Subject: Chopper module for our servo drives

Hello,

Our servo drives need a 62 mm IGBT chopper module: a low-side switch with its reverse diode, in series with a chopper diode. It feeds the brake resistor when a motor slows down. We will take 50,000 a year and aim to pay about 70 euros each.

It must block 1200 V and carry 400 A continuously at half duty, switching at up to 10 kHz. Our heat sink holds the underside at 70 °C; no chip may pass 125 °C. The underside is earthed, so the circuit must withstand 2.5 kV AC to it for a minute. Between power terminals we need at least 11 mm through air and 17 mm over surfaces. It sits in a locked cabinet, in damp but not condensing air.

It must fit our existing drive:
- Heat sink: footprint 106.4 x 61.4 mm, four 6.4 mm holes on 93 x 48 mm, M6 screws at up to 6 Nm.
- Busbars: three M6 terminals on the long centre line, 28 mm apart, 30 to 31 mm above the sink. Screws enter 10 mm at most and are tightened to 5 Nm. A busbar may pull 100 N in any direction.
- Driver: flat 2.8 x 0.5 mm push-on tabs in a row across one end, 48 mm from the centre. There are two pairs, 6 mm between the tabs of a pair and 15 mm between the inner tabs. One pair is gate and emitter. Our second plug parks on the other pair, which must be dead. Pushing a plug on puts up to 50 N on a tab.

From the tab end, the terminals are DC plus, DC minus and midpoint. Please stay under 400 g, as several modules hang on one vertical sink.

Your shop stamps, moulds and assembles power electronics. We know that it can't etch copper, and we don't want that work sent out.

Regards,
Purchasing, servo drives

# The design

## What 400 A and 70 °C ask for

The switch is four 100 A IGBT chips in parallel, with four reverse diodes and four chopper diodes of 100 A. At 400 A and half duty the IGBTs lose 4 x 115 W and the chopper diodes 4 x 85 W. With the conductors that is about 850 W, nearly all of which leaves through the underside. These figures cover little more than conduction: hard switching at 10 kHz would add roughly 100 W or more to each IGBT, and 50 W or more to each chopper diode. The tiles are therefore aluminium nitride. Before release, the IGBTs and chopper diodes must also be chosen anew by a sum that includes their switching energy at the drive's bus voltage and keeps each below 125 °C. Both press on the 70 euros. The new chips are not in the model yet: it still has the IGBTs and chopper diodes described above.

The diodes are the hot spot: 85 W on 7.3 x 7.3 mm is 1.6 W/mm², against 1.04 for an IGBT. The layers below (chip, copper, 0.38 mm of aluminium nitride, copper, 0.25 mm of solder, 3 mm of copper) add up to about 19 mm²K/W; with alumina they would make 33. Without any sideways spreading, a diode runs 1.6 x 19 = 30 K above the sink face, at 100 °C. With 50 W of switching loss it has 135 / 53.3 = 2.53 W/mm² and reaches 118 °C, where alumina would give 154 °C.

The 55 K between sink face and limit allow 55 / 19 = 2.9 W/mm². At 10 kHz, chips of these sizes may therefore add at most about 200 W to each IGBT and 69 W to each chopper diode.

The mechanical loads are 100 N on a terminal and 5 Nm on its screw, 50 N on a tab, and 6 Nm on a mounting screw, which clamps with 6 / (0.2 x 0.006) = 5,000 N.

## Choices that shape the module

| Question | Taken | Rejected, and why |
|---|---|---|
| Insulator | aluminium nitride, 0.38 | Alumina, 0.38: cheaper, but 154 °C with 50 W of switching loss on a diode. 0.63 alumina: 140 °C without any |
| Base | copper, 3 mm | 4 mm: 56 g more, so 414 g. Aluminium-silicon carbide: light, but dear |
| Circuit | two mirrored substrates | One of 74 x 55: a fault found in test scraps twelve chips instead of six |
| Terminals | formed first, nuts slid in below | Flat strips folded over the nuts at the end: the folding force reaches soldered feet |
| Gate link | twisted pair to each substrate | Parallel leads 1 mm apart enclose 48 mm² over the front pair's 48 mm run; with a turn in 10 mm, successive half turns cancel |

## Two substrates, six chips each

Each ceramic is 74 x 27 mm. The midpoint track carries the IGBTs and reverse diodes in a row. The minus track lies on the inner side of the row and two signal tracks on the outer side. The plus track, at the tab end, carries the chopper diodes. Tracks lie 0.8 mm apart and 1 mm from the ceramic's edge.

The narrowest part of the midpoint track that carries a substrate's full 200 A is 11.5 x 0.3 mm, or 58 A/mm². That makes about 0.02 W/mm², which warms the copper by less than 1 K through the ceramic. Ten bond wires on an IGBT carry 10 A each, and eight on a diode 12.5 A.

Without etching, each track is a blanked foil, brazed to a printed pad of active filler that centres it. Turned over, the same foils make the mirrored substrate.

## Terminals that spare the ceramic

Each terminal is a copper bridge with two legs of 13.5 x 1.2 mm: 400 / 32.4 = 12 A/mm². A foot stands on each substrate. Above it the leg makes a springy loop, and above that a moulded sleeve grips the bend and is glued under the housing's pad. The housing takes the busbar's force; an estimated 13 N of a 100 N pull reaches each foot, still to be tested.

The nuts sit in a carrier that slides in under the bridges. A screw draws its nut up against the bridge and clamps the busbar. The blind well below ends 10.5 mm under the terminal face, for 10 mm of screw.

## Keeping 1200 V apart

Terminals 13.5 mm long at 28 mm pitch leave 14.5 mm of air. Over the 5.5 mm deep grooves between the pads, the surface path is about 25 mm. The shortest path follows the seam of the nut carrier. There the sleeves cover the legs to 0.5 mm below the pad tops, and the path is 2 x √(4.25² + 5.9²) + 6, about 20 mm.

Silicone gel covers the circuit to 12.5 mm above the sink, 5 mm over the highest bond loop. Webs between the terminals dip 1 mm into it.

## Screws on steel, tabs on the base

Plastic under a 5 kN screw would creep, so each hole has a steel bush. Its collar puts 5,000 / 43.8 = 114 MPa on the copper. Soft OFHC yields at about 70, so the hardness left after the furnace must be checked, and the collar widened if it is too low. The bush's grooved waist is moulded into the housing, and its end is flared into the baseplate.

The tabs are moulded into a holder that stands on the baseplate, so a plug's push goes straight down. The dead pair has no leads.

## Pieces and how they are made

| Piece | Material | Process, and what it asks |
|---|---|---|
| Baseplate | copper OFHC, nickel plated | stamped, then bowed; one thickness |
| Housing | PBT-GF30 V0 | moulded over the bushes; 2 mm walls, draft |
| Nut carrier | PBT-GF30 V0 | moulded; cored from below |
| Bush | steel C10C, nickel plated | cold headed; thin end for flaring |
| Power terminal | copper ETP, nickel plated | progressive die; one thickness |
| Terminal sleeve, tab holder | PPS-GF40 | moulded over the strips; no slides |
| Control tab | phosphor bronze, tinned | progressive die; holes wider than the strip is thick |
| Tile | aluminium nitride | tape cast, fired, lapped; flat |
| Backing foil, tracks | copper OFHC, 0.3 | blanked; rounded corners |
| Bond and gate wires | aluminium 1350 | looped and ultrasonically welded; free room above |
| Bead, gel | silicone, silicone gel | dispensed or poured, cured |

Bought: chips, M6 nuts, tin-silver preforms, PTFE-insulated solid wire, shrink sleeves.

The furnace decides the plastics. Tin-silver melts at 221 °C and PBT at about 225 °C, so the plastic round the terminals and tabs is PPS, and the housing comes later. One mould makes all three sleeves; the lead clips on two of them stay empty.

## Order of assembly

1. Braze foils to tiles, solder the chips, bond the wires, test each substrate.
2. Hook the leads into the tabs' eyes and press the front pair into the holder's fork.
3. Set preforms, substrates, sleeved terminals and tab holder on the baseplate in a jig. Clip in the leads, and solder all in one pass.
4. Inspect while everything lies open.
5. Lay the bead, glue sleeves and holder, lower the housing, flare the bushes.
6. Pour the gel through slits in the carrier's channel, and cure it.
7. Load the nuts, slide the carrier in until it snaps, and test.

## Check against the brief

| Target | Verdict |
|---|---|
| 1200 V, 400 A, 10 kHz | chips and conductors sized for 1200 V and 400 A, to be tested; 10 kHz missed, as the chips are not yet chosen for its switching losses |
| Chips at 125 °C at most | 100 °C calculated at the diodes from conduction, to be tested; missed at 10 kHz |
| 2.5 kV AC to the base | to be tested |
| 11 mm air, 17 mm surface | met: 14.5 and about 20 |
| Damp air | gel covers the circuit, but the case is not hermetic; to be tested |
| Footprint and holes | met: 106.4 x 61.4, four 6.4 bores on 93 x 48 |
| Terminals | met: 28 pitch, DC plus at the tab end, then DC minus and midpoint, room for 10 of screw. Height not shown: 30.2 as drawn (only 0.2 above the lower limit); tolerances of bends, solder and glue must be summed, and the terminal raised if they exceed that |
| 100 N and 5 Nm on a terminal | to be tested |
| Tabs, one pair dead | met: 2.8 x 0.5, 48 from the centre, 6 apart in a pair, 15 between the inner tabs, no leads on the dead pair; 50 N push to be tested |
| 6 Nm mounting | open: the bush needs a thicker waist or a stronger steel (see below), and the copper's hardness must be checked; then to be tested |
| Under 400 g | met: 358 g |
| 50,000 a year | dies and moulds suit it; the time for 112 welded wires and four hand-laid leads a module is still to be worked out |
| No etching | met: foils blanked and brazed |
| 70 euros | not costed; the aluminium nitride adds to it, and the chips for 10 kHz will too; the copper base, substrates tested singly and the shared sleeve mould serve it |

Weak spots:
- The bush's waist has 20.6 mm² of steel, so 5 kN puts 242 MPa on it. That is high for soft steel, so it needs a thicker waist or a stronger steel before release.
- The emitter-sense wires pass 0.35 mm from midpoint copper and rely on the gel there. At 1200 V that is 3.4 kV/mm, which the blocking test must prove; otherwise the loops must rise.
- Cooling after soldering hollows the base, as copper shrinks more than ceramic. It is therefore bowed beforehand to a radius of 3,000 mm, which is 93² / 24,000 = 0.36 mm between screws. That radius suits alumina, which shrinks about 10 millionths per kelvin less than copper. Aluminium nitride shrinks about 12.5 less, so it may draw the base back a quarter further, or 0.09 mm, and leave it hollow. The press tool must be trimmed on the first soldered lots, until a slight crown is left.
- The front lead pair is about 20 mm longer than the back one, as both start at the live tabs.
- Aluminium nitride is more brittle than alumina and shrinks less on cooling, so the tiles crack more easily. Temperature cycling is still to be tested.
- A failed module is exchanged, not repaired.

design.py (build123d, millimetres) builds the pieces and their assembly, and ends with product, the parts list, where each made piece names the folder of its shop programs. Its other words: bodies: what moves as one, the first standing still; joins: how the copies of a body hold; order: each copy with the way it comes from, and how far; stands: false if it is held, hung or bolted down; mounted: what a wall, door or bench holds; set: formed after fitting; part_of: the larger machine; in_place: wound, tied or threaded where it sits; yearly: how many are made in a year; spec: the ratings, loads, sizes and flows of such a product; tools: tool points with their payload; harnesses: wires and cables with their ends, holds and runs, cut to length.

FILE: design.py
"""62 mm IGBT chopper module, 1200 V 400 A: a low-side switch with reverse diode, in series with a chopper diode."""
import math
from functools import cache

from build123d import *


# Baseplate: standard face "module 62"
BASE_L, BASE_W, BASE_T, BASE_R = 106.4, 61.4, 3, 6.5
HOLES_X, HOLES_Y, BORE = 93, 48, 6.4
BASE_HOLE, SINK_D, SINK_ANGLE = 7.8, 9, 90
BOW_R = 3000  # pressed convex by 0.36 between the screws; to be trimmed until the soldered substrates draw that back to some hundredths

# Housing and nut carrier
CASE_L, CASE_W, WALL = 106, 60.6, 2
LEDGE, SHOULDER, TOWER_TOP, PAD_TOP = 6, 23, 26, 28.5  # heights above the heat sink
RECESS_X, RECESS_Y, RECESS_R = 40, 17, 6.5
CORNER_R, EDGE_R, DRAFT, FIT_DRAFT, PLAY = 1, 0.4, 1, 0.5, 0.15
PITCH, PAD_L, PAD_W, PAD_R = 28, 22, 28.5, 0.6
TOWER_X, TOWER_Y, WELL_L, WELL_W, KEY_L, KEY_W = 43.3, 4, 7.2, 10, 0.8, 2.4
CHANNEL_W, CARRIER_W, CHANNEL_FLOOR, MOUTH, WINDOW_L, WINDOW_W = 15.5, 15, 16.5, 0.7, 15.4, 20.2
WELL_FLOOR, FLOOR_T, CARRIER_WALL = 21, 1, 1.5
WEB_T, WEB_W, WEB_EDGE, VENT_TOP = 1.4, 50, 11.5, 14  # webs between the terminals dip into the gel, and let air pass at the walls
CATCH_X, TONGUE_L, TONGUE_W, SLIT, BARB_L, BARB_LAND, BARB_H, RIB_W = -37.8, 13, 8, 2.5, 4, 0.6, 1.2, 2  # catch for the nut carrier
BEAD_W, BEAD_H, GEL_TOP = 1, 0.8, 12.5

# Bush for an M6 mounting screw; it stands proud of the ledge, so that the washer bears on metal
HEAD_D, BUSH_TOP, SHANK_D, BUSH_END = 9, LEDGE + 0.2, 7.4, 0.3
COLLAR_D, COLLAR_TOP = 10.8, BASE_T + 1.2  # spreads the screw's 5 kN over the copper
WAIST_D, WAIST_TOP = 8.2, COLLAR_TOP + 1.1  # the ledge fills this groove, so that the head holds it down

# Power terminal: standard M6 screw terminal, over an ISO 4032 nut
TERMINAL_TOP, TERMINAL_L, TERMINAL_W, TERMINAL_T, TERMINAL_HOLE, BEND_R = 30.2, 13.5, 19.6, 1.2, 6.6, 1
HIP_Z, LOOP_Y, KNEE_Z, SHIN_Y, TOE_Y = 18, 17, 10, 2.6, 7.5  # springy loop and foot of each leg
THREAD, NUT_AF, NUT_H = 6, 10, 5.2
POCKET_DEPTH, POCKET_LEAD, SCREW_WELL_D, SCREW_WELL_DEPTH = 5.4, 0.4, 6.6, 3.4  # for 10 of screw entry

# Terminal sleeve: it anchors the terminal in the housing, and covers the legs, for 20 of creepage along the nut carrier
SLEEVE_L, SLEEVE_W, SLEEVE_GAP, SLEEVE_BOTTOM, SLEEVE_FLOOR, NECK_TOP, GLUE_LINE = 17, 23, 15.4, 14.5, 16.2, 28, 0.2

# Control tab: standard flat push-on tab 2.8 x 0.5
TAB_W, TAB_T, TAB_TOP, TAB_X, TAB_INNER, TAB_OUTER = 2.8, 0.5, 31.5, 48, 7.5, 13.5
TAB_HOLE, TAB_HOLE_DROP, TAB_TIP, TAB_R = 1.3, 2.3, 0.7, 0.25
TAB_BLADE, TAB_ROOT_W, TAB_ROOT_Z = 8, 4, 19.5  # the wide root stiffens the blade and stops the plug
TAIL_L, EYE_D, UPPER_EYE, LOWER_EYE = 7.5, 0.8, 10, 7.5  # solder tail under the gel, with an eye for each substrate's lead

# Tab holder: it stands on the baseplate, so that the leads are soldered and seen before the housing goes on
HOLDER_L, POST_W = 5.6, 2.6

# Control leads: gate and emitter sense as one twisted pair to each substrate, a turn in 10, all under the gel
CORE_D, PAIR_D, LEAD_ANGLE, LAP = 0.5, 2, 30, 3  # a lead leaves its joints at this angle; its bare end laps the middle of its track
LANE_X, BEND_Y, PASS_X, PASS_Y, PASS_Z = 38.5, 14.5, 36.5, 18.5, 8  # along the tabs, then between the DC plus terminal and the screw's recess
SPLIT_X, SPLIT_Z = 9.5, 7.5  # where the twist ends, over the signal tracks
FRONT_LENGTHS, BACK_LENGTHS = (14.5, 8.5, 28.5), (6.5, 12, 10)  # gate tab and emitter tab to where the leads meet, and from there to the clip
RAMP_LENGTH, TIP_LENGTH = 19.5, 8  # clip to the end of the twist, and from there to a track

# Lead clips on the terminal sleeve, and a lead fork on the tab holder; throat and gap are narrower than a pair
CLIP_L, CLIP_T, CLIP_Y, CLIP_Z, THROAT, ARM_GAP = 4, 1, 21, 10.5, 1.6, 1
FORK_T, FORK_H, FORK_GAP, FORK_REACH = 2, 4.4, 1.8, 1.5

# Two mirrored substrates of copper brazed to ceramic, each a 200 A chopper
TILE_L, TILE_W, TILE_T, TILE_Y, FOIL_T, FOIL_R = 74, 27, 0.38, 14, 0.3, 0.4
SOLDER_T = 0.25  # under each substrate; the terminals stand on top of it
MARGIN, GAP, MINUS_L, MINUS_W, SIGNAL_W, LANDING_W = 1, 0.8, 40, 8.7, 1.2, 2.7
IGBT, DIODE, CHIP_T = 10.5, 7.3, 0.2  # the thin solder under chips and feet is a join without thickness
IGBT_X, DIODE_X, CHOPPER_YS = 14.2, 4.2, (14.5, 22.5)
BOND_D, BOND_SPAN, BOND_PITCH, IGBT_BONDS, DIODE_BONDS = 0.4, 7.8, 0.75, 10, 8
GATE_D, GATE_SPAN = 0.3, 5.8  # feet and loops keep clear of the chips' high-voltage rims
LOOP_ANGLE, LOOP_R, BOND_FOOT, SQUASH = 45, 1, 0.8, 0.03

TILE_Z = BASE_T + SOLDER_T + FOIL_T
TRACK_Z = TILE_Z + TILE_T
CHIP_Z = TRACK_Z + FOIL_T
COPPER_X, COPPER_IN, COPPER_OUT = TILE_L / 2 - MARGIN, TILE_Y - TILE_W / 2 + MARGIN, TILE_Y + TILE_W / 2 - MARGIN
GATE_Y = COPPER_OUT - SIGNAL_W / 2
SENSE_Y = GATE_Y - SIGNAL_W - GAP
ROW_IN, ROW_OUT, ROW_END = COPPER_IN + MINUS_W + GAP, SENSE_Y - SIGNAL_W / 2 - GAP, MINUS_L / 2 + GAP  # the row of IGBTs
ROW_Y, LANDING_X, LANDING_END = (ROW_IN + ROW_OUT) / 2, ROW_END + LANDING_W / 2, ROW_END + LANDING_W
CARRIER_START, CARRIER_END = 2 * PLAY - CASE_L / 2, PITCH + PAD_L / 2
NUT_Z, SLEEVE_TOP = PAD_TOP - POCKET_DEPTH, PAD_TOP - WALL - GLUE_LINE
WELL_Y, PAIR_W, EYE_X = (TAB_INNER + TAB_OUTER) / 2, TAB_OUTER - TAB_INNER + POST_W, TAB_W / 2 - TAIL_L
TAB_HOLES = [(TAB_HOLE, (0, TAB_TOP - TAB_HOLE_DROP)), (EYE_D, (EYE_X, UPPER_EYE)), (EYE_D, (EYE_X, LOWER_EYE))]  # detent, solder eyes
FROM_LEFT, FROM_BELOW = (Align.MIN, Align.CENTER), (Align.CENTER, Align.MIN)


def rectangle(length, width):
    return [(x * length / 2, y * width / 2) for x, y in [(-1, -1), (1, -1), (1, 1), (-1, 1)]]


def level(z):
    return Plane.XY.offset(z)


def down_from(z):
    return -level(z)


def top_faces(builder):
    return builder.faces().group_by(Axis.Z)[-1]


BUSH_COLLAR = [(SHANK_D / 2, BASE_T), (COLLAR_D / 2, BASE_T), (COLLAR_D / 2, COLLAR_TOP)]
BUSH_HEAD = BUSH_COLLAR + [(WAIST_D / 2, COLLAR_TOP), (WAIST_D / 2, WAIST_TOP), (HEAD_D / 2, WAIST_TOP), (HEAD_D / 2, BUSH_TOP)]
TAB_SIDE = [(TAB_W / 2, TAB_ROOT_Z), (TAB_ROOT_W / 2, TAB_ROOT_Z), (TAB_ROOT_W / 2, TAB_TOP - TAB_BLADE),
            (TAB_W / 2, TAB_TOP - TAB_BLADE), (TAB_W / 2, TAB_TOP - TAB_TIP), (TAB_W / 2 - TAB_TIP, TAB_TOP)]
TAB_TAIL = [(x, UPPER_EYE + TAB_W / 2) for x in (-TAB_W / 2, -TAIL_L)] + [(x, LOWER_EYE - TAB_W / 2) for x in (-TAIL_L, TAB_W / 2)]
TAB = TAB_SIDE + [(-x, z) for x, z in reversed(TAB_SIDE)] + TAB_TAIL
# Copper of a substrate: blanked, brazed on printed pads of active filler and polished, instead of bonded whole and etched
BACKING, MINUS, SIGNAL = rectangle(TILE_L - MARGIN, TILE_W - MARGIN), rectangle(MINUS_L, MINUS_W), rectangle(MINUS_L, SIGNAL_W)
MIDPOINT = [(-COPPER_X, COPPER_IN), (-ROW_END, COPPER_IN), (-ROW_END, ROW_IN), (LANDING_END, ROW_IN), (LANDING_END, COPPER_OUT),
            (ROW_END, COPPER_OUT), (ROW_END, ROW_OUT), (-ROW_END, ROW_OUT), (-ROW_END, COPPER_OUT), (-COPPER_X, COPPER_OUT)]
PLUS = [(ROW_END, COPPER_IN), (COPPER_X, COPPER_IN), (COPPER_X, COPPER_OUT), (LANDING_END + GAP, COPPER_OUT),
        (LANDING_END + GAP, ROW_IN - GAP), (ROW_END, ROW_IN - GAP)]

# Places of the copies; the front substrate comes first.
SIDES = (-1, 1)
corners = GridLocations(HOLES_X, HOLES_Y, 2, 2).locations
pads = GridLocations(PITCH, 0, 3, 1).locations  # midpoint, DC minus, DC plus
tab_places = [Pos(TAB_X, y) for y in (-TAB_OUTER, -TAB_INNER, TAB_INNER, TAB_OUTER)]  # the dead pair, emitter, gate
wells = [Pos(TAB_X, s * WELL_Y) for s in SIDES]
fork_seat, clip_seats = (LANE_X, 0, LOWER_EYE), [(PITCH, s * CLIP_Y, CLIP_Z) for s in SIDES]  # where the control leads are held
solder_places = [Pos(0, s * TILE_Y, BASE_T) for s in SIDES]
backing_places = [Pos(0, s * TILE_Y, TILE_Z - FOIL_T / 2) for s in SIDES]
tile_places = [Pos(0, s * TILE_Y, TILE_Z) for s in SIDES]
track_places = [Pos(Z=TRACK_Z + FOIL_T / 2) * Rot(X=flip) for flip in (180, 0)]
minus_places = [p * Pos(Y=COPPER_IN + MINUS_W / 2) for p in track_places]
signal_places = [p * Pos(Y=y) for p in track_places for y in (GATE_Y, SENSE_Y)]
# A chip turns its +x toward the track on which its load wires land.
igbt_places = [Pos(x, s * ROW_Y, CHIP_Z) * Rot(Z=-90 * s) for s in SIDES for x in (-IGBT_X, IGBT_X)]
diode_places = [Pos(x, s * ROW_Y, CHIP_Z) * Rot(Z=-90 * s) for s in SIDES for x in (-DIODE_X, DIODE_X)]  # reverse diodes
diode_places += [Pos(LANDING_X + BOND_SPAN, s * y, CHIP_Z) * Rot(Z=180) for s in SIDES for y in CHOPPER_YS]  # chopper diodes
bond_places = [chip * step for chips, count in [(igbt_places, IGBT_BONDS), (diode_places, DIODE_BONDS)]
               for chip in chips for step in GridLocations(0, BOND_PITCH, 1, count)]
gate_places = [chip * Rot(Z=180) * Pos(y - GATE_SPAN - ROW_Y, aside) for chip in igbt_places for y, aside in [(GATE_Y, 0), (SENSE_Y, IGBT / 4)]]


def make_baseplate():
    with BuildPart() as plate:  # as it is after soldering; the crown that is left is drawn flat
        with BuildSketch():
            RectangleRounded(BASE_L, BASE_W, BASE_R)
        extrude(amount=BASE_T)
        with Locations(down_from(0)), Locations(corners):
            CounterSinkHole(BASE_HOLE / 2, SINK_D / 2, counter_sink_angle=SINK_ANGLE)
    return plate.part


def case_plan(inset=0):
    """The walls' outline on the baseplate, with a recess for the screw at each corner."""
    with BuildSketch() as plan:
        Rectangle(CASE_L - 2 * inset, CASE_W - 2 * inset)
        with GridLocations(2 * RECESS_X + CASE_W, 2 * RECESS_Y + CASE_W, 2, 2):
            RectangleRounded(CASE_W + 2 * inset, CASE_W + 2 * inset, RECESS_R + inset, mode=Mode.SUBTRACT)
        fillet(plan.vertices().group_by(lambda v: abs(v.X))[-1] + plan.vertices().group_by(lambda v: abs(v.Y))[-1], CORNER_R)
    return plan.sketch


def tower_plan():
    """The two corners of the tab end that rise as towers."""
    with BuildSketch() as plan:
        with Locations((TOWER_X, TOWER_Y)):
            Rectangle(CASE_W / 2, CASE_W / 2, align=Align.MIN)
        mirror(about=Plane.XZ)
    return plan.sketch


@cache
def housing_room():
    """The hollow of the housing, from its rim up through the three terminal windows."""
    underside = CHANNEL_FLOOR - FLOOR_T
    with BuildPart() as room:
        with BuildSketch(level(BASE_T)):
            add(case_plan(WALL))
        extrude(amount=SHOULDER - WALL - BASE_T, taper=DRAFT)
        fillet(top_faces(room).edges(), EDGE_R)
        with BuildSketch(level(BASE_T)):  # rebate for the sealing bead
            add(case_plan(WALL - BEAD_W))
        extrude(amount=BEAD_H)
        for width, edge in [(CASE_W, VENT_TOP), (WEB_W, WEB_EDGE)]:  # webs
            with BuildSketch(down_from(SHOULDER)), GridLocations(PITCH, 0, 2, 1):
                Rectangle(WEB_T, width)
            extrude(amount=SHOULDER - edge, taper=FIT_DRAFT, mode=Mode.SUBTRACT)
        with BuildSketch(down_from(PAD_TOP)), Locations((-CASE_L / 2, 0)):  # trough round the channel
            Rectangle(CASE_L / 2 + CARRIER_END + WALL, CHANNEL_W + 2 * WALL, align=FROM_LEFT)
        extrude(amount=PAD_TOP - underside, taper=DRAFT, mode=Mode.SUBTRACT)
        with BuildSketch(down_from(SHOULDER - WALL)):  # floors of the wells
            add(tower_plan())
        extrude(amount=SHOULDER - WELL_FLOOR, taper=DRAFT, mode=Mode.SUBTRACT)
        with BuildSketch(level(BASE_T)), Locations((TAB_X, 0)):  # room for the tab holder
            Rectangle(HOLDER_L + 4 * PLAY, 2 * WELL_Y)
        extrude(amount=WELL_FLOOR - WALL - BASE_T, taper=FIT_DRAFT)
        with BuildSketch(level(BASE_T)), Locations(wells):  # and for its heads
            Rectangle(HOLDER_L + 4 * PLAY, PAIR_W + 4 * PLAY)
        extrude(amount=WELL_FLOOR - BASE_T, taper=FIT_DRAFT)
        with BuildSketch(level(underside)), Locations(pads):  # sockets for the sleeves
            Rectangle(SLEEVE_L + 2 * GLUE_LINE, SLEEVE_W + 2 * GLUE_LINE)
        extrude(amount=PAD_TOP - WALL - underside, taper=FIT_DRAFT)
        with BuildSketch(level(PAD_TOP - WALL)), Locations(pads):  # windows through the pads
            Rectangle(WINDOW_L, WINDOW_W)
        extrude(amount=WALL, taper=FIT_DRAFT)
        with BuildSketch(level(underside)), Locations((CATCH_X - TONGUE_L, 0)):  # slits that free the tongue and let the gel in
            Rectangle(TONGUE_L + SLIT, TONGUE_W + 2 * SLIT, align=FROM_LEFT)
            Rectangle(TONGUE_L, TONGUE_W, align=FROM_LEFT, mode=Mode.SUBTRACT)
        extrude(amount=FLOOR_T)
    return room.part


def housing_channel():
    """The way of the nut carrier: open at the plain end, with a lead-in there and a barb on its floor."""
    with BuildPart() as channel:
        with BuildSketch(down_from(PAD_TOP)):
            with Locations((-CASE_L / 2, 0)):
                Rectangle(CASE_L / 2 + CARRIER_END + 2 * PLAY, CHANNEL_W, align=FROM_LEFT)
            with Locations((-CASE_L / 2 + MOUTH / 2, 0)):
                Trapezoid(CHANNEL_W + 4 * MOUTH, 2 * MOUTH, 45, rotation=-90)
        extrude(amount=PAD_TOP - CHANNEL_FLOOR, taper=FIT_DRAFT)
        with BuildSketch(Plane.XZ), Locations((CATCH_X, CHANNEL_FLOOR)):
            Polygon((0, 0), (0, BARB_H), (-BARB_LAND, BARB_H), (-BARB_L, 0), align=None)
        extrude(amount=TONGUE_W / 2, both=True, mode=Mode.SUBTRACT)
    return channel.part


@cache
def housing_shell():
    """The housing as the mould's steel shapes it."""
    with BuildPart() as housing:
        with BuildSketch(level(BASE_T)):  # walls
            add(case_plan())
        extrude(amount=SHOULDER - BASE_T, taper=DRAFT)
        with BuildSketch(level(SHOULDER)):  # towers
            add(Pos(Z=-SHOULDER) * top_faces(housing)[0])
            add(tower_plan(), mode=Mode.INTERSECT)
        extrude(amount=TOWER_TOP - SHOULDER, taper=DRAFT)
        deck = housing.faces().filter_by(Plane.XY).group_by(Axis.Z)[1]
        fillet(deck.edges().filter_by_position(Axis.X, -CASE_L, RECESS_X), EDGE_R)
        with BuildSketch(level(BASE_T)):  # mounting ledges
            RectangleRounded(CASE_L, CASE_W, BASE_R)
        extrude(amount=LEDGE - BASE_T, taper=DRAFT)
        with BuildSketch(level(SHOULDER)), Locations(pads):  # pads; the grooves between them lengthen the creepage path
            RectangleRounded(PAD_L, PAD_W, PAD_R)
        extrude(amount=PAD_TOP - SHOULDER, taper=DRAFT)
        fillet(top_faces(housing).edges(), EDGE_R)
        with BuildSketch(down_from(TOWER_TOP)), Locations(wells):  # wells for the driver's plugs, with a key between the tabs
            RectangleRounded(WELL_L, WELL_W, EDGE_R)
            with Locations((WELL_L / 2, 0)):
                Rectangle(2 * KEY_L, KEY_W, mode=Mode.SUBTRACT)
        extrude(amount=TOWER_TOP - WELL_FLOOR, taper=DRAFT, mode=Mode.SUBTRACT)
        add(housing_channel(), mode=Mode.SUBTRACT)
        add(housing_room(), mode=Mode.SUBTRACT)
    return housing.part


def make_housing():
    """The shell, less the room of the bushes that it is moulded round."""
    with BuildPart() as housing:
        add(housing_shell())
        with Locations(corners):
            Hole(SHANK_D / 2)
            add(make_bush(), mode=Mode.SUBTRACT)
    return housing.part


@cache
def carrier_room():
    """The coring of the nut carrier, from below."""
    width = CARRIER_W - 2 * CARRIER_WALL
    with BuildPart() as room:
        with BuildSketch(level(CHANNEL_FLOOR)), Locations((CARRIER_START + CARRIER_WALL, 0)):
            RectangleRounded(CARRIER_END - CARRIER_START - 2 * CARRIER_WALL, width, PAD_R, align=FROM_LEFT)
        extrude(amount=SHOULDER - CARRIER_WALL - CHANNEL_FLOOR, taper=FIT_DRAFT)
        with BuildSketch(level(CHANNEL_FLOOR)), Locations(pads):
            RectangleRounded(PAD_L - 2 * CARRIER_WALL, width, PAD_R)
        extrude(amount=PAD_TOP - CARRIER_WALL - CHANNEL_FLOOR, taper=FIT_DRAFT)
        fillet(top_faces(room).edges(), EDGE_R)
        with BuildSketch(down_from(PAD_TOP)), Locations(pads):  # bosses round the pockets
            RegularPolygon(NUT_AF / 2 + PLAY + CARRIER_WALL, 6, major_radius=False)
        extrude(amount=POCKET_DEPTH + CARRIER_WALL, taper=FIT_DRAFT, mode=Mode.SUBTRACT)
        with BuildSketch(down_from(NUT_Z)), Locations(pads):  # and round the screw wells
            Circle(SCREW_WELL_D / 2 + CARRIER_WALL)
        extrude(amount=SCREW_WELL_DEPTH + CARRIER_WALL, taper=DRAFT, mode=Mode.SUBTRACT)
        with BuildSketch(down_from(PAD_TOP)), Locations((CATCH_X + PLAY, 0)):  # the rib that the barb catches
            Rectangle(-PITCH - CATCH_X - SCREW_WELL_D / 2 - CARRIER_WALL / 2, RIB_W, align=FROM_LEFT)
        extrude(amount=PAD_TOP - CHANNEL_FLOOR, taper=FIT_DRAFT, mode=Mode.SUBTRACT)
    return room.part


def make_nut_carrier():
    with BuildPart() as carrier:
        with BuildSketch(level(CHANNEL_FLOOR)), Locations((CARRIER_START, 0)):
            Rectangle(CARRIER_END - CARRIER_START, CARRIER_W, align=FROM_LEFT)
        extrude(amount=SHOULDER - CHANNEL_FLOOR, taper=FIT_DRAFT)
        fillet(top_faces(carrier).edges().sort_by(Axis.X)[0], EDGE_R)
        with BuildSketch(level(CHANNEL_FLOOR)), Locations(pads):
            Rectangle(PAD_L, CARRIER_W)
        extrude(amount=PAD_TOP - CHANNEL_FLOOR, taper=FIT_DRAFT)
        chamfer(carrier.faces().sort_by(Axis.X)[-1].edges().group_by(Axis.Z)[1], MOUTH)  # leads it in through the sleeves
        fillet(top_faces(carrier).edges().filter_by(Axis.Y).sort_by(Axis.X)[:-1], EDGE_R)
        with BuildSketch(down_from(PAD_TOP)), Locations(pads):  # nut pockets
            RegularPolygon(NUT_AF / 2 + PLAY, 6, major_radius=False)
        extrude(amount=POCKET_DEPTH, taper=FIT_DRAFT, mode=Mode.SUBTRACT)
        chamfer([edge for face in top_faces(carrier) for edge in face.inner_wires().edges()], POCKET_LEAD)
        with BuildSketch(down_from(NUT_Z)), Locations(pads):  # blind wells for the screws' tips
            Circle(SCREW_WELL_D / 2)
        extrude(amount=SCREW_WELL_DEPTH, taper=DRAFT, mode=Mode.SUBTRACT)
        add(carrier_room(), mode=Mode.SUBTRACT)
    return carrier.part


def make_bush():
    """The waist is moulded into the ledge, the collar bears on the baseplate, and the end is flared into the countersink."""
    slope = math.tan(math.radians(SINK_ANGLE / 2))
    throat = (SINK_D - SHANK_D) / 2 / slope
    flare = (throat - BUSH_END) * slope
    with BuildPart() as bush:
        with BuildSketch(Plane.XZ):
            Polygon((BORE / 2, BUSH_TOP), (BORE / 2, throat), (BORE / 2 + flare, BUSH_END), (SHANK_D / 2 + flare, BUSH_END),
                    (SHANK_D / 2, throat), *BUSH_HEAD, align=None)
        revolve(axis=Axis.Z)
    return bush.part


def terminal_path():
    """The middle of the strip, as (y, z), from the screw hole to the tip of one foot."""
    top, leg, foot = TERMINAL_TOP - TERMINAL_T / 2, (TERMINAL_W - TERMINAL_T) / 2, CHIP_Z + TERMINAL_T / 2
    return [(0, top), (leg, top), (leg, HIP_Z), (LOOP_Y, HIP_Z), (LOOP_Y, KNEE_Z), (SHIN_Y, KNEE_Z), (SHIN_Y, foot), (TOE_Y, foot)]


def make_power_terminal():
    """A bridge over the nut carrier, with a foot on each substrate."""
    half = terminal_path()[1:]
    with BuildPart() as terminal:
        with BuildLine(Plane.YZ) as middle:
            FilletPolyline([(-y, z) for y, z in reversed(half)] + half, radius=BEND_R + TERMINAL_T / 2)
        with BuildSketch(Plane(middle.line @ 0, x_dir=(1, 0, 0), z_dir=middle.line % 0)):
            Rectangle(TERMINAL_L, TERMINAL_T)
        sweep()
        with Locations(level(TERMINAL_TOP)):
            Hole(TERMINAL_HOLE / 2, 2 * TERMINAL_T)
    return terminal.part


def clip_section():
    """An arm that stays off the terminal's springy loop. Its seat opens upward, and carries a pair of leads over the bond wires."""
    half = PAIR_D / 2 + CLIP_T
    inner, outer, floor, lip = CLIP_Y - half, CLIP_Y + half, CLIP_Z - half, CLIP_Z + PAIR_D / 2 + EDGE_R
    near, far, root, under = CLIP_Y - THROAT / 2, CLIP_Y + THROAT / 2, SLEEVE_W / 2, HIP_Z + TERMINAL_T / 2 + ARM_GAP
    with BuildSketch() as clip:
        Polygon((root, under), (inner, under), (inner, floor), (outer, floor), (outer, lip), (far, lip), (far, CLIP_Z),
                (near, CLIP_Z), (near, under + CLIP_T), (root, under + CLIP_T), align=None)
        with Locations((root - CLIP_T / 2, under + CLIP_T / 2)):  # root in the sleeve's wall
            Rectangle(CLIP_T, CLIP_T + 2 * ARM_GAP)
        with Locations((CLIP_Y, CLIP_Z)):
            Circle(PAIR_D / 2, mode=Mode.SUBTRACT)
        fillet(clip.vertices(), EDGE_R)
    return clip.sketch


@cache
def sleeve_body():
    """A U round the nut carrier. Its shoulders are glued under the pad, and its necks rise into the window."""
    with BuildPart() as sleeve:
        for length, width, top in [(SLEEVE_L, SLEEVE_W, SLEEVE_TOP), (WINDOW_L - 2 * PLAY, TERMINAL_W - PLAY, NECK_TOP)]:
            with BuildSketch(Plane.YZ):
                with Locations((0, SLEEVE_BOTTOM)):
                    Rectangle(width, top - SLEEVE_BOTTOM, align=FROM_BELOW)
                with Locations((0, SLEEVE_FLOOR)):
                    Rectangle(SLEEVE_GAP, top, align=FROM_BELOW, mode=Mode.SUBTRACT)
            extrude(amount=length / 2, taper=FIT_DRAFT)
        chamfer(sleeve.faces().filter_by(Plane.YZ).group_by(Axis.X)[-1].edges(), EDGE_R)  # leads it into its socket
        with BuildSketch(Plane.YZ):  # one mould serves all three terminals; the leads lie in the clips at DC plus
            add(clip_section())
        mirror(extrude(amount=CLIP_L / 2, taper=FIT_DRAFT), about=Plane.XZ)
        mirror(about=Plane.YZ)
    return sleeve.part


def make_terminal_sleeve():
    with BuildPart() as sleeve:
        add(sleeve_body())
        add(make_power_terminal(), mode=Mode.SUBTRACT)
    return sleeve.part


def make_nut():
    with BuildPart() as nut:
        with BuildSketch():
            RegularPolygon(NUT_AF / 2, 6, major_radius=False)
            Circle(THREAD / 2, mode=Mode.SUBTRACT)
        extrude(amount=NUT_H)
    return nut.part


def make_control_tab():
    with BuildPart() as tab:
        with BuildSketch(Plane.XZ) as blade:
            Polygon(TAB, align=None)
            fillet(blade.vertices(), TAB_R)
            for d, place in TAB_HOLES:
                with Locations(place):
                    Circle(d / 2, mode=Mode.SUBTRACT)
        extrude(amount=TAB_T / 2, both=True)
    return tab.part


def holder_body():
    """A post round each tab. A head over each pair closes the floor of its well, and the bar between them is caught under that floor."""
    height = WELL_FLOOR - PLAY - BASE_T
    with BuildPart() as holder:
        with BuildSketch(Plane.YZ.offset(TAB_X)):
            with Locations((0, BASE_T)):
                Rectangle(2 * WELL_Y, height - WALL, align=FROM_BELOW)
            with Locations([(s * WELL_Y, BASE_T) for s in SIDES]):
                Rectangle(PAIR_W, height, align=FROM_BELOW)
            with Locations((0, BASE_T + WALL)):
                Rectangle(2 * WELL_Y - PAIR_W, height - 3 * WALL, align=FROM_BELOW, mode=Mode.SUBTRACT)
            with Locations([(s * WELL_Y, BASE_T + WALL) for s in SIDES]):
                Rectangle(PAIR_W - 2 * POST_W, height - 2 * WALL, align=FROM_BELOW, mode=Mode.SUBTRACT)
        extrude(amount=HOLDER_L / 2, taper=FIT_DRAFT)
        chamfer(holder.faces().sort_by(Axis.X)[-1].outer_wire().edges(), EDGE_R)
        mirror(about=Plane.YZ.offset(TAB_X))
        with BuildSketch(Plane.YZ.offset(TAB_X)), Locations((0, BASE_T + WALL / 2)):  # stem of the lead fork
            Rectangle(FORK_T, LOWER_EYE + FORK_H / 2 - BASE_T - WALL / 2, align=FROM_BELOW)
        extrude(amount=HOLDER_L / 2, taper=FIT_DRAFT, both=True)
        with BuildSketch(Plane.YZ.offset(TAB_X)), Locations((0, LOWER_EYE)):  # the fork
            Rectangle(FORK_T, FORK_H)
        extrude(amount=TAB_X - LANE_X + FORK_REACH, dir=(-1, 0, 0), taper=FIT_DRAFT)
        with BuildSketch(Plane.XZ), Locations((LANE_X - FORK_REACH, LOWER_EYE)):  # its slot opens along the pull
            SlotCenterToCenter(2 * FORK_REACH, FORK_GAP)
        extrude(amount=FORK_T, both=True, mode=Mode.SUBTRACT)
        chamfer(holder.edges().filter_by(Axis.Y).group_by(Axis.X)[0].sort_by(Axis.Z)[1:3], EDGE_R)
    return holder.part


def make_tab_holder():
    with BuildPart() as holder:
        add(holder_body())
        with Locations(tab_places):
            add(make_control_tab(), mode=Mode.SUBTRACT)
    return holder.part


def slab(length, width, thickness):
    with BuildPart() as plate:
        with BuildSketch():
            Rectangle(length, width)
        extrude(amount=thickness)
    return plate.part


def make_tile():
    return slab(TILE_L, TILE_W, TILE_T)


def make_solder_preform():
    """It melts between baseplate and backing foil, and sets the thickness of their joint."""
    return slab(TILE_L - MARGIN, TILE_W - MARGIN, SOLDER_T)


def make_igbt_chip():
    """Collector below; emitter and gate on top."""
    return slab(IGBT, IGBT, CHIP_T)


def make_diode_chip():
    """Cathode below, anode on top."""
    return slab(DIODE, DIODE, CHIP_T)


def foil(outline):
    with BuildPart() as copper:
        with BuildSketch() as shape:
            Polygon(outline, align=None)
            fillet(shape.vertices(), FOIL_R)
        extrude(amount=FOIL_T / 2, both=True)
    return copper.part


def make_backing_foil():
    return foil(BACKING)


def make_midpoint_track():
    """Carries the IGBTs and reverse diodes, and takes the wires from the chopper diodes' anodes."""
    return foil(MIDPOINT)


def make_minus_track():
    """Takes the wires from the emitters and from the reverse diodes' anodes."""
    return foil(MINUS)


def make_plus_track():
    """Carries the chopper diodes."""
    return foil(PLUS)


def make_signal_track():
    """Gate, or emitter sense; it carries no load current."""
    return foil(SIGNAL)


def loop_path(d, span):
    """A bond's corners, as (x, z): a foot on the chip at x = 0, an arch, and a foot on the track at x = span."""
    slope = math.tan(math.radians(LOOP_ANGLE))
    heel = BOND_FOOT / 2 + LOOP_R * math.tan(math.radians(LOOP_ANGLE / 2))
    low, crest = d / 2 - SQUASH, (span - CHIP_T / slope) / 2
    return [(-BOND_FOOT / 2, low + CHIP_T), (heel, low + CHIP_T), (crest, low + CHIP_T + (crest - heel) * slope),
            (span - heel, low), (span + BOND_FOOT / 2, low)]


def loop(d, span):
    with BuildPart() as wire:
        with BuildLine(Plane.XZ) as middle:
            FilletPolyline(loop_path(d, span), radius=LOOP_R)
        with BuildSketch(Plane(middle.line @ 0, x_dir=(0, 0, 1), z_dir=middle.line % 0)):
            Circle(d / 2)
        sweep()
    return wire.part


def make_bond_wire():
    return loop(BOND_D, BOND_SPAN)


def make_gate_wire():
    return loop(GATE_D, GATE_SPAN)


def make_sealing_bead():
    with BuildPart() as bead:
        with BuildSketch(level(BASE_T)):
            add(case_plan(WALL - BEAD_W))
            add(case_plan(WALL), mode=Mode.SUBTRACT)
        extrude(amount=BEAD_H)
    return bead.part


def make_gel():
    """It covers the whole circuit, and leaves air above for its swelling."""
    # It also flows round the control leads, whose room is cut out of it only in the fork and clips
    covered = [(make_backing_foil(), backing_places), (make_tile(), tile_places), (make_midpoint_track(), track_places),
               (make_plus_track(), track_places), (make_minus_track(), minus_places), (make_signal_track(), signal_places),
               (make_igbt_chip(), igbt_places), (make_diode_chip(), diode_places), (make_power_terminal(), pads),
               (make_bond_wire(), bond_places), (make_gate_wire(), gate_places), (make_control_tab(), tab_places),
               (make_solder_preform(), solder_places)]
    with BuildPart() as gel:
        add(housing_room())
        split(bisect_by=level(GEL_TOP), keep=Keep.BOTTOM)
        add([make_sealing_bead(), holder_body(), *[pad * sleeve_body() for pad in pads]], mode=Mode.SUBTRACT)
        with Locations(fork_seat):
            Cylinder(PAIR_D / 2 + PLAY, FORK_T, rotation=(90, 0, 0), mode=Mode.SUBTRACT)
        with Locations(clip_seats):
            Cylinder(PAIR_D / 2 + PLAY, CLIP_L, rotation=(0, 90, 0), mode=Mode.SUBTRACT)
        add([place * piece for piece, places in covered for place in places], mode=Mode.SUBTRACT)
    return gel.part


if __name__ == "__main__":
    bond_wire, gate_wire = make_bond_wire(), make_gate_wire()
    assembly = Compound(children=[
        Location() * make_baseplate(),  # Baseplate-1
        Location() * make_housing(),  # Housing-1
        Location() * make_nut_carrier(),  # Nut carrier-1
        *[p * make_bush() for p in corners],  # Bush
        *[p * make_power_terminal() for p in pads],  # Power terminal
        *[p * make_terminal_sleeve() for p in pads],  # Terminal sleeve
        *[p * Pos(Z=NUT_Z) * make_nut() for p in pads],  # Nut
        *[p * make_control_tab() for p in tab_places],  # Control tab
        Location() * make_tab_holder(),  # Tab holder-1
        *[p * make_solder_preform() for p in solder_places],  # Solder preform
        *[p * make_backing_foil() for p in backing_places],  # Backing foil
        *[p * make_tile() for p in tile_places],  # Tile
        *[p * make_midpoint_track() for p in track_places],  # Midpoint track
        *[p * make_minus_track() for p in minus_places],  # Minus track
        *[p * make_plus_track() for p in track_places],  # Plus track
        *[p * make_signal_track() for p in signal_places],  # Signal track
        *[p * make_igbt_chip() for p in igbt_places],  # IGBT chip
        *[p * make_diode_chip() for p in diode_places],  # Diode chip
        *[p * bond_wire for p in bond_places],  # Bond wire
        *[p * gate_wire for p in gate_places],  # Gate wire
        Location() * make_sealing_bead(),  # Sealing bead-1
        Location() * make_gel(),  # Gel-1
    ])


def copies(name, count, after=0):
    return [f"{name}-{after + n + 1}" for n in range(count)]


def lower(names, travel=10):
    return {"put": names, "from": [0, 0, 1], "travel": travel}


def moulded_on(name, inserts, moulding):
    return {"group": name, "steps": [{"put": inserts}, lower([moulding], 30)]}


def substrate(n):
    """Joins and assembly steps of substrate 0 or 1, with its chips and wires."""
    backing, tile, midpoint, minus, plus = (f"{name}-{n + 1}" for name in ("Backing foil", "Tile", "Midpoint track", "Minus track", "Plus track"))
    signals, igbts = copies("Signal track", 2, 2 * n), copies("IGBT chip", 2, 2 * n)
    reverse, chopper = copies("Diode chip", 2, 2 * n), copies("Diode chip", 2, 2 * n + 4)
    tracks = [midpoint, minus, plus, *signals]
    wires = [(wire, igbts[k // 2], signals[k % 2]) for k, wire in enumerate(copies("Gate wire", 4, 4 * n))]
    for chips, each, before, track in [(igbts, IGBT_BONDS, 0, minus), (reverse, DIODE_BONDS, 4 * IGBT_BONDS, minus),
                                       (chopper, DIODE_BONDS, 4 * (IGBT_BONDS + DIODE_BONDS), midpoint)]:
        wires += [(wire, chips[k // each], track) for k, wire in enumerate(copies("Bond wire", 2 * each, before + 2 * each * n))]
    joins = [*[[copper, tile, "braze"] for copper in [backing, *tracks]],  # active filler; it wets only its printed pads, and centres each foil there
             *[[chip, midpoint, "solder"] for chip in igbts + reverse], *[[chip, plus, "solder"] for chip in chopper],
             *[[wire, end, "weld"] for wire, *ends in wires for end in ends],
             *[[face, f"Solder preform-{n + 1}", "solder"] for face in (backing, "Baseplate-1")],
             *[[terminal, track, "solder"] for terminal, track in zip(copies("Power terminal", 3), (midpoint, minus, plus))]]
    steps = [{"group": f"bonded tile {n + 1}", "steps": [{"put": [backing]}, lower([tile]), lower(tracks)]},
             {"put": [f"@bonded tile {n + 1}"]}, lower(igbts + reverse + chopper), lower([wire for wire, *_ in wires])]
    return joins, {"group": f"substrate {n + 1}", "steps": steps}


def control_pair(n):
    """The harness of substrate 0 or 1. The front pair starts from the upper eyes, and crosses over the back pair."""
    s, (gate_track, sense_track) = SIDES[n], copies("Signal track", 2, 2 * n)
    run, rise = math.cos(math.radians(LEAD_ANGLE)), math.sin(math.radians(LEAD_ANGLE))
    narrows = [PASS_X, s * PASS_Y, PASS_Z]
    if n == 0:
        name, eye_z, (from_gate, from_emitter, to_clip) = "Front control pair", UPPER_EYE, FRONT_LENGTHS
        meet = {"by": "Tab holder-1", "at": fork_seat, "along": [0, -1, 0]}
        gate_way, pair_way = [[LANE_X, TAB_INNER, eye_z]], [[LANE_X, -BEND_Y, LOWER_EYE], narrows]
    else:
        name, eye_z, (from_gate, from_emitter, to_clip) = "Back control pair", LOWER_EYE, BACK_LENGTHS
        meet = {"at": narrows, "along": [-3, 4, 1]}
        gate_way, pair_way = [], []

    def eye(tab, y):
        return {"on": tab, "by": "solder", "at": [TAB_X + EYE_X, y + s * TAB_T / 2, eye_z], "out": [-run, s * rise, 0]}

    def lap(track, y):
        return {"on": track, "by": "solder", "at": [LAP / 2, s * y, CHIP_Z + CORE_D / 2], "out": [run, 0, rise], "after": "@tabs"}

    def formed(*via, **cover):
        return {"via": list(via), "dressed": True, **cover}

    return {"name": name, "after": "Tab holder-1",
            "ends": {"gate tab": eye("Control tab-4", TAB_OUTER), "emitter tab": eye("Control tab-3", TAB_INNER),
                     "gate track": lap(gate_track, GATE_Y), "sense track": lap(sense_track, SENSE_Y)},
            "holds": {"meet": meet, "clip": {"by": "Terminal sleeve-3", "at": clip_seats[n], "along": [-1, 0, 0], "after": "@tabs"},
                      "split": {"at": [SPLIT_X, s * (GATE_Y + SENSE_Y) / 2, SPLIT_Z], "along": [-4, 0, -1]}},
            "runs": [formed("gate tab", from_gate, *gate_way, "meet"), formed("emitter tab", from_emitter, "meet"),
                     formed("meet", to_clip, *pair_way, "clip", RAMP_LENGTH, "split", cover="twisted"),
                     formed("split", TIP_LENGTH, "gate track"), formed("split", TIP_LENGTH, "sense track")],
            "wires": [["GATE", "gate tab.1", "gate track.1", "AWG24 red solid PTFE 1500 V", 0.3],  # rms at 10 kHz, in pulses of 4 A
                      ["SENSE", "emitter tab.1", "sense track.1", "AWG24 yellow solid PTFE 1500 V", 0.3]]}


(front_joins, front), (back_joins, back) = substrate(0), substrate(1)
bushes, tabs = copies("Bush", 4), copies("Control tab", 4)
sleeved = list(zip(copies("Power terminal", 3), copies("Terminal sleeve", 3)))
COPPER = {"material": "copper OFHC", "finish": "copper"}
WHITE = {"material": "PBT-GF30 V0", "finish": "#ecece8 plastic"}
HOT = {"material": "PPS-GF40", "finish": "#d8cfb8 plastic"}  # it goes through the soldering furnace
CHIP = {"material": "silicon with aluminium top metal", "finish": "aluminium"}

product = {
    "name": "62 mm IGBT chopper module, 1200 V 400 A",
    "yearly": 50000,
    "part_of": "servo drive",
    "pieces": {
        "Baseplate": {"folder": "baseplate", "material": "copper OFHC", "finish": "nickel", "set": True},
        "Housing": {"folder": "housing", **WHITE},
        "Nut carrier": {"folder": "nut_carrier", **WHITE},
        "Bush": {"folder": "bush", "material": "cold-heading steel C10C", "finish": "nickel", "set": True},
        "Power terminal": {"folder": "power_terminal", "material": "copper ETP", "finish": "nickel"},
        "Terminal sleeve": {"folder": "terminal_sleeve", **HOT},
        "Nut": {"bought": "ISO4032 M6", "finish": "zinc steel"},
        "Control tab": {"folder": "control_tab", "material": "phosphor bronze", "finish": "tin"},
        "Tab holder": {"folder": "tab_holder", **HOT},
        "Solder preform": {"bought": "solder preform SnAg3.5, 73 x 26 x 0.25", "material": "tin-silver solder", "finish": "tin", "grams": 3.5},
        "Backing foil": {"folder": "backing_foil", **COPPER},
        "Tile": {"folder": "tile", "material": "ceramic AlN", "finish": "grey ceramic"},
        "Midpoint track": {"folder": "midpoint_track", **COPPER},
        "Minus track": {"folder": "minus_track", **COPPER},
        "Plus track": {"folder": "plus_track", **COPPER},
        "Signal track": {"folder": "signal_track", **COPPER},
        # The chips' watts are their losses at 400 A and half duty, not their limits; the reverse diodes then idle
        "IGBT chip": {"bought": "IGBT chip 1200 V 100 A 115 W with gate resistor, 10.5 x 10.5", **CHIP, "grams": 0.05},
        "Diode chip": {"bought": "fast diode chip 1200 V 100 A 85 W, 7.3 x 7.3", **CHIP, "grams": 0.03},
        "Bond wire": {"folder": "bond_wire", "material": "aluminium 1350", "finish": "aluminium"},
        "Gate wire": {"folder": "gate_wire", "material": "aluminium 1350", "finish": "aluminium"},
        "Sealing bead": {"folder": "sealing_bead", "material": "silicone", "finish": "grey rubber"},
        "Gel": {"folder": "gel", "material": "silicone gel", "finish": "clear"},
    },
    "bodies": {"module": ["Baseplate-1"]},
    "harnesses": [control_pair(0), control_pair(1)],  # for the soldering furnace, the loose breakouts have PTFE shrink sleeves instead of tape
    "joins": [
        *front_joins, *back_joins,
        *[[terminal, sleeve, "overmould"] for terminal, sleeve in sleeved],
        *[[sleeve, "Housing-1", "glue"] for _, sleeve in sleeved],  # epoxy fills the socket's play, and seals the window
        *[[tab, "Tab holder-1", "overmould"] for tab in tabs], ["Tab holder-1", "Baseplate-1", "glue"],
        *[[bush, "Housing-1", "overmould"] for bush in bushes],
        *[[bush, "Baseplate-1", "stake"] for bush in bushes],
        ["Sealing bead-1", "Baseplate-1", "glue"], ["Sealing bead-1", "Housing-1", "glue"],  # the bead is itself the glue
        ["Gel-1", "Housing-1", "glue"],  # it clings to all that it wets as it cures, without glue
        ["Nut carrier-1", "Housing-1", "snap"],
    ],
    "order": [
        front, back,
        *[moulded_on(terminal, [terminal], sleeve) for terminal, sleeve in sleeved],
        moulded_on("tabs", tabs, "Tab holder-1"),  # on the bench, the formed leads are hooked into the eyes and the front pair is pressed into the fork
        moulded_on("case", bushes, "Housing-1"),
        {"put": ["Baseplate-1"]},  # a jig on its four holes places substrates, terminals, tabs and leads for one pass through the furnace
        lower(copies("Solder preform", 2)), lower(["@substrate 1"]), lower(["@substrate 2"]),
        *[lower([f"@{terminal}"]) for terminal, _ in sleeved],
        lower(["@tabs"]),  # then the pairs are pressed into the clips, and their tips laid on solder paste
        {"put": ["Sealing bead-1"], "in_place": "poured"},
        lower(["@case"], 35),  # nothing ties it to the circuit; the bushes are flared after this step
        {"put": ["Gel-1"], "in_place": "poured"},
        {"group": "nut slide", "steps": [{"put": ["Nut carrier-1"]}, lower(copies("Nut", 3))]},
        {"put": ["@nut slide"], "from": [-1, 0, 0], "travel": 95},
    ],
    "stands": False,
    "mounted": ["Baseplate-1"],  # greased and screwed to a heat sink, which also earths it
    "spec": {  # 1200 V is what it blocks, and 1.6 kA lasts 10 microseconds, until the driver turns it off
        "volts": 1200, "amps": 400, "ka": 1.6, "watts_lost": 850, "cooling": "baseplate on a heat sink",
        "size": [BASE_L, BASE_W, TAB_TOP], "grams": 358,
        "mates": [["Baseplate-1", "module 62"], *[[nut, "M6"] for nut in copies("Nut", 3)],
                  *[[tab, "flat tab 2.8 x 0.5"] for tab in tabs]],
        "swap": {"pull": [0, 0, 1], "grip": "Housing-1", "live": False, "tools": True},
        "loads": [{"on": "Power terminal-2", "newtons": 100, "way": [0, 0, 1]},  # a busbar's pull
                  {"on": "Power terminal-3", "newtons": 100, "way": [1, 0, 0]},
                  {"on": "Control tab-4", "newtons": 50, "way": [0, 0, -1]},  # a plug pushed on
                  {"on": "Bush-1", "newtons": 5000, "way": [0, 0, -1]}],  # a mounting screw at 6 Nm
    },
}
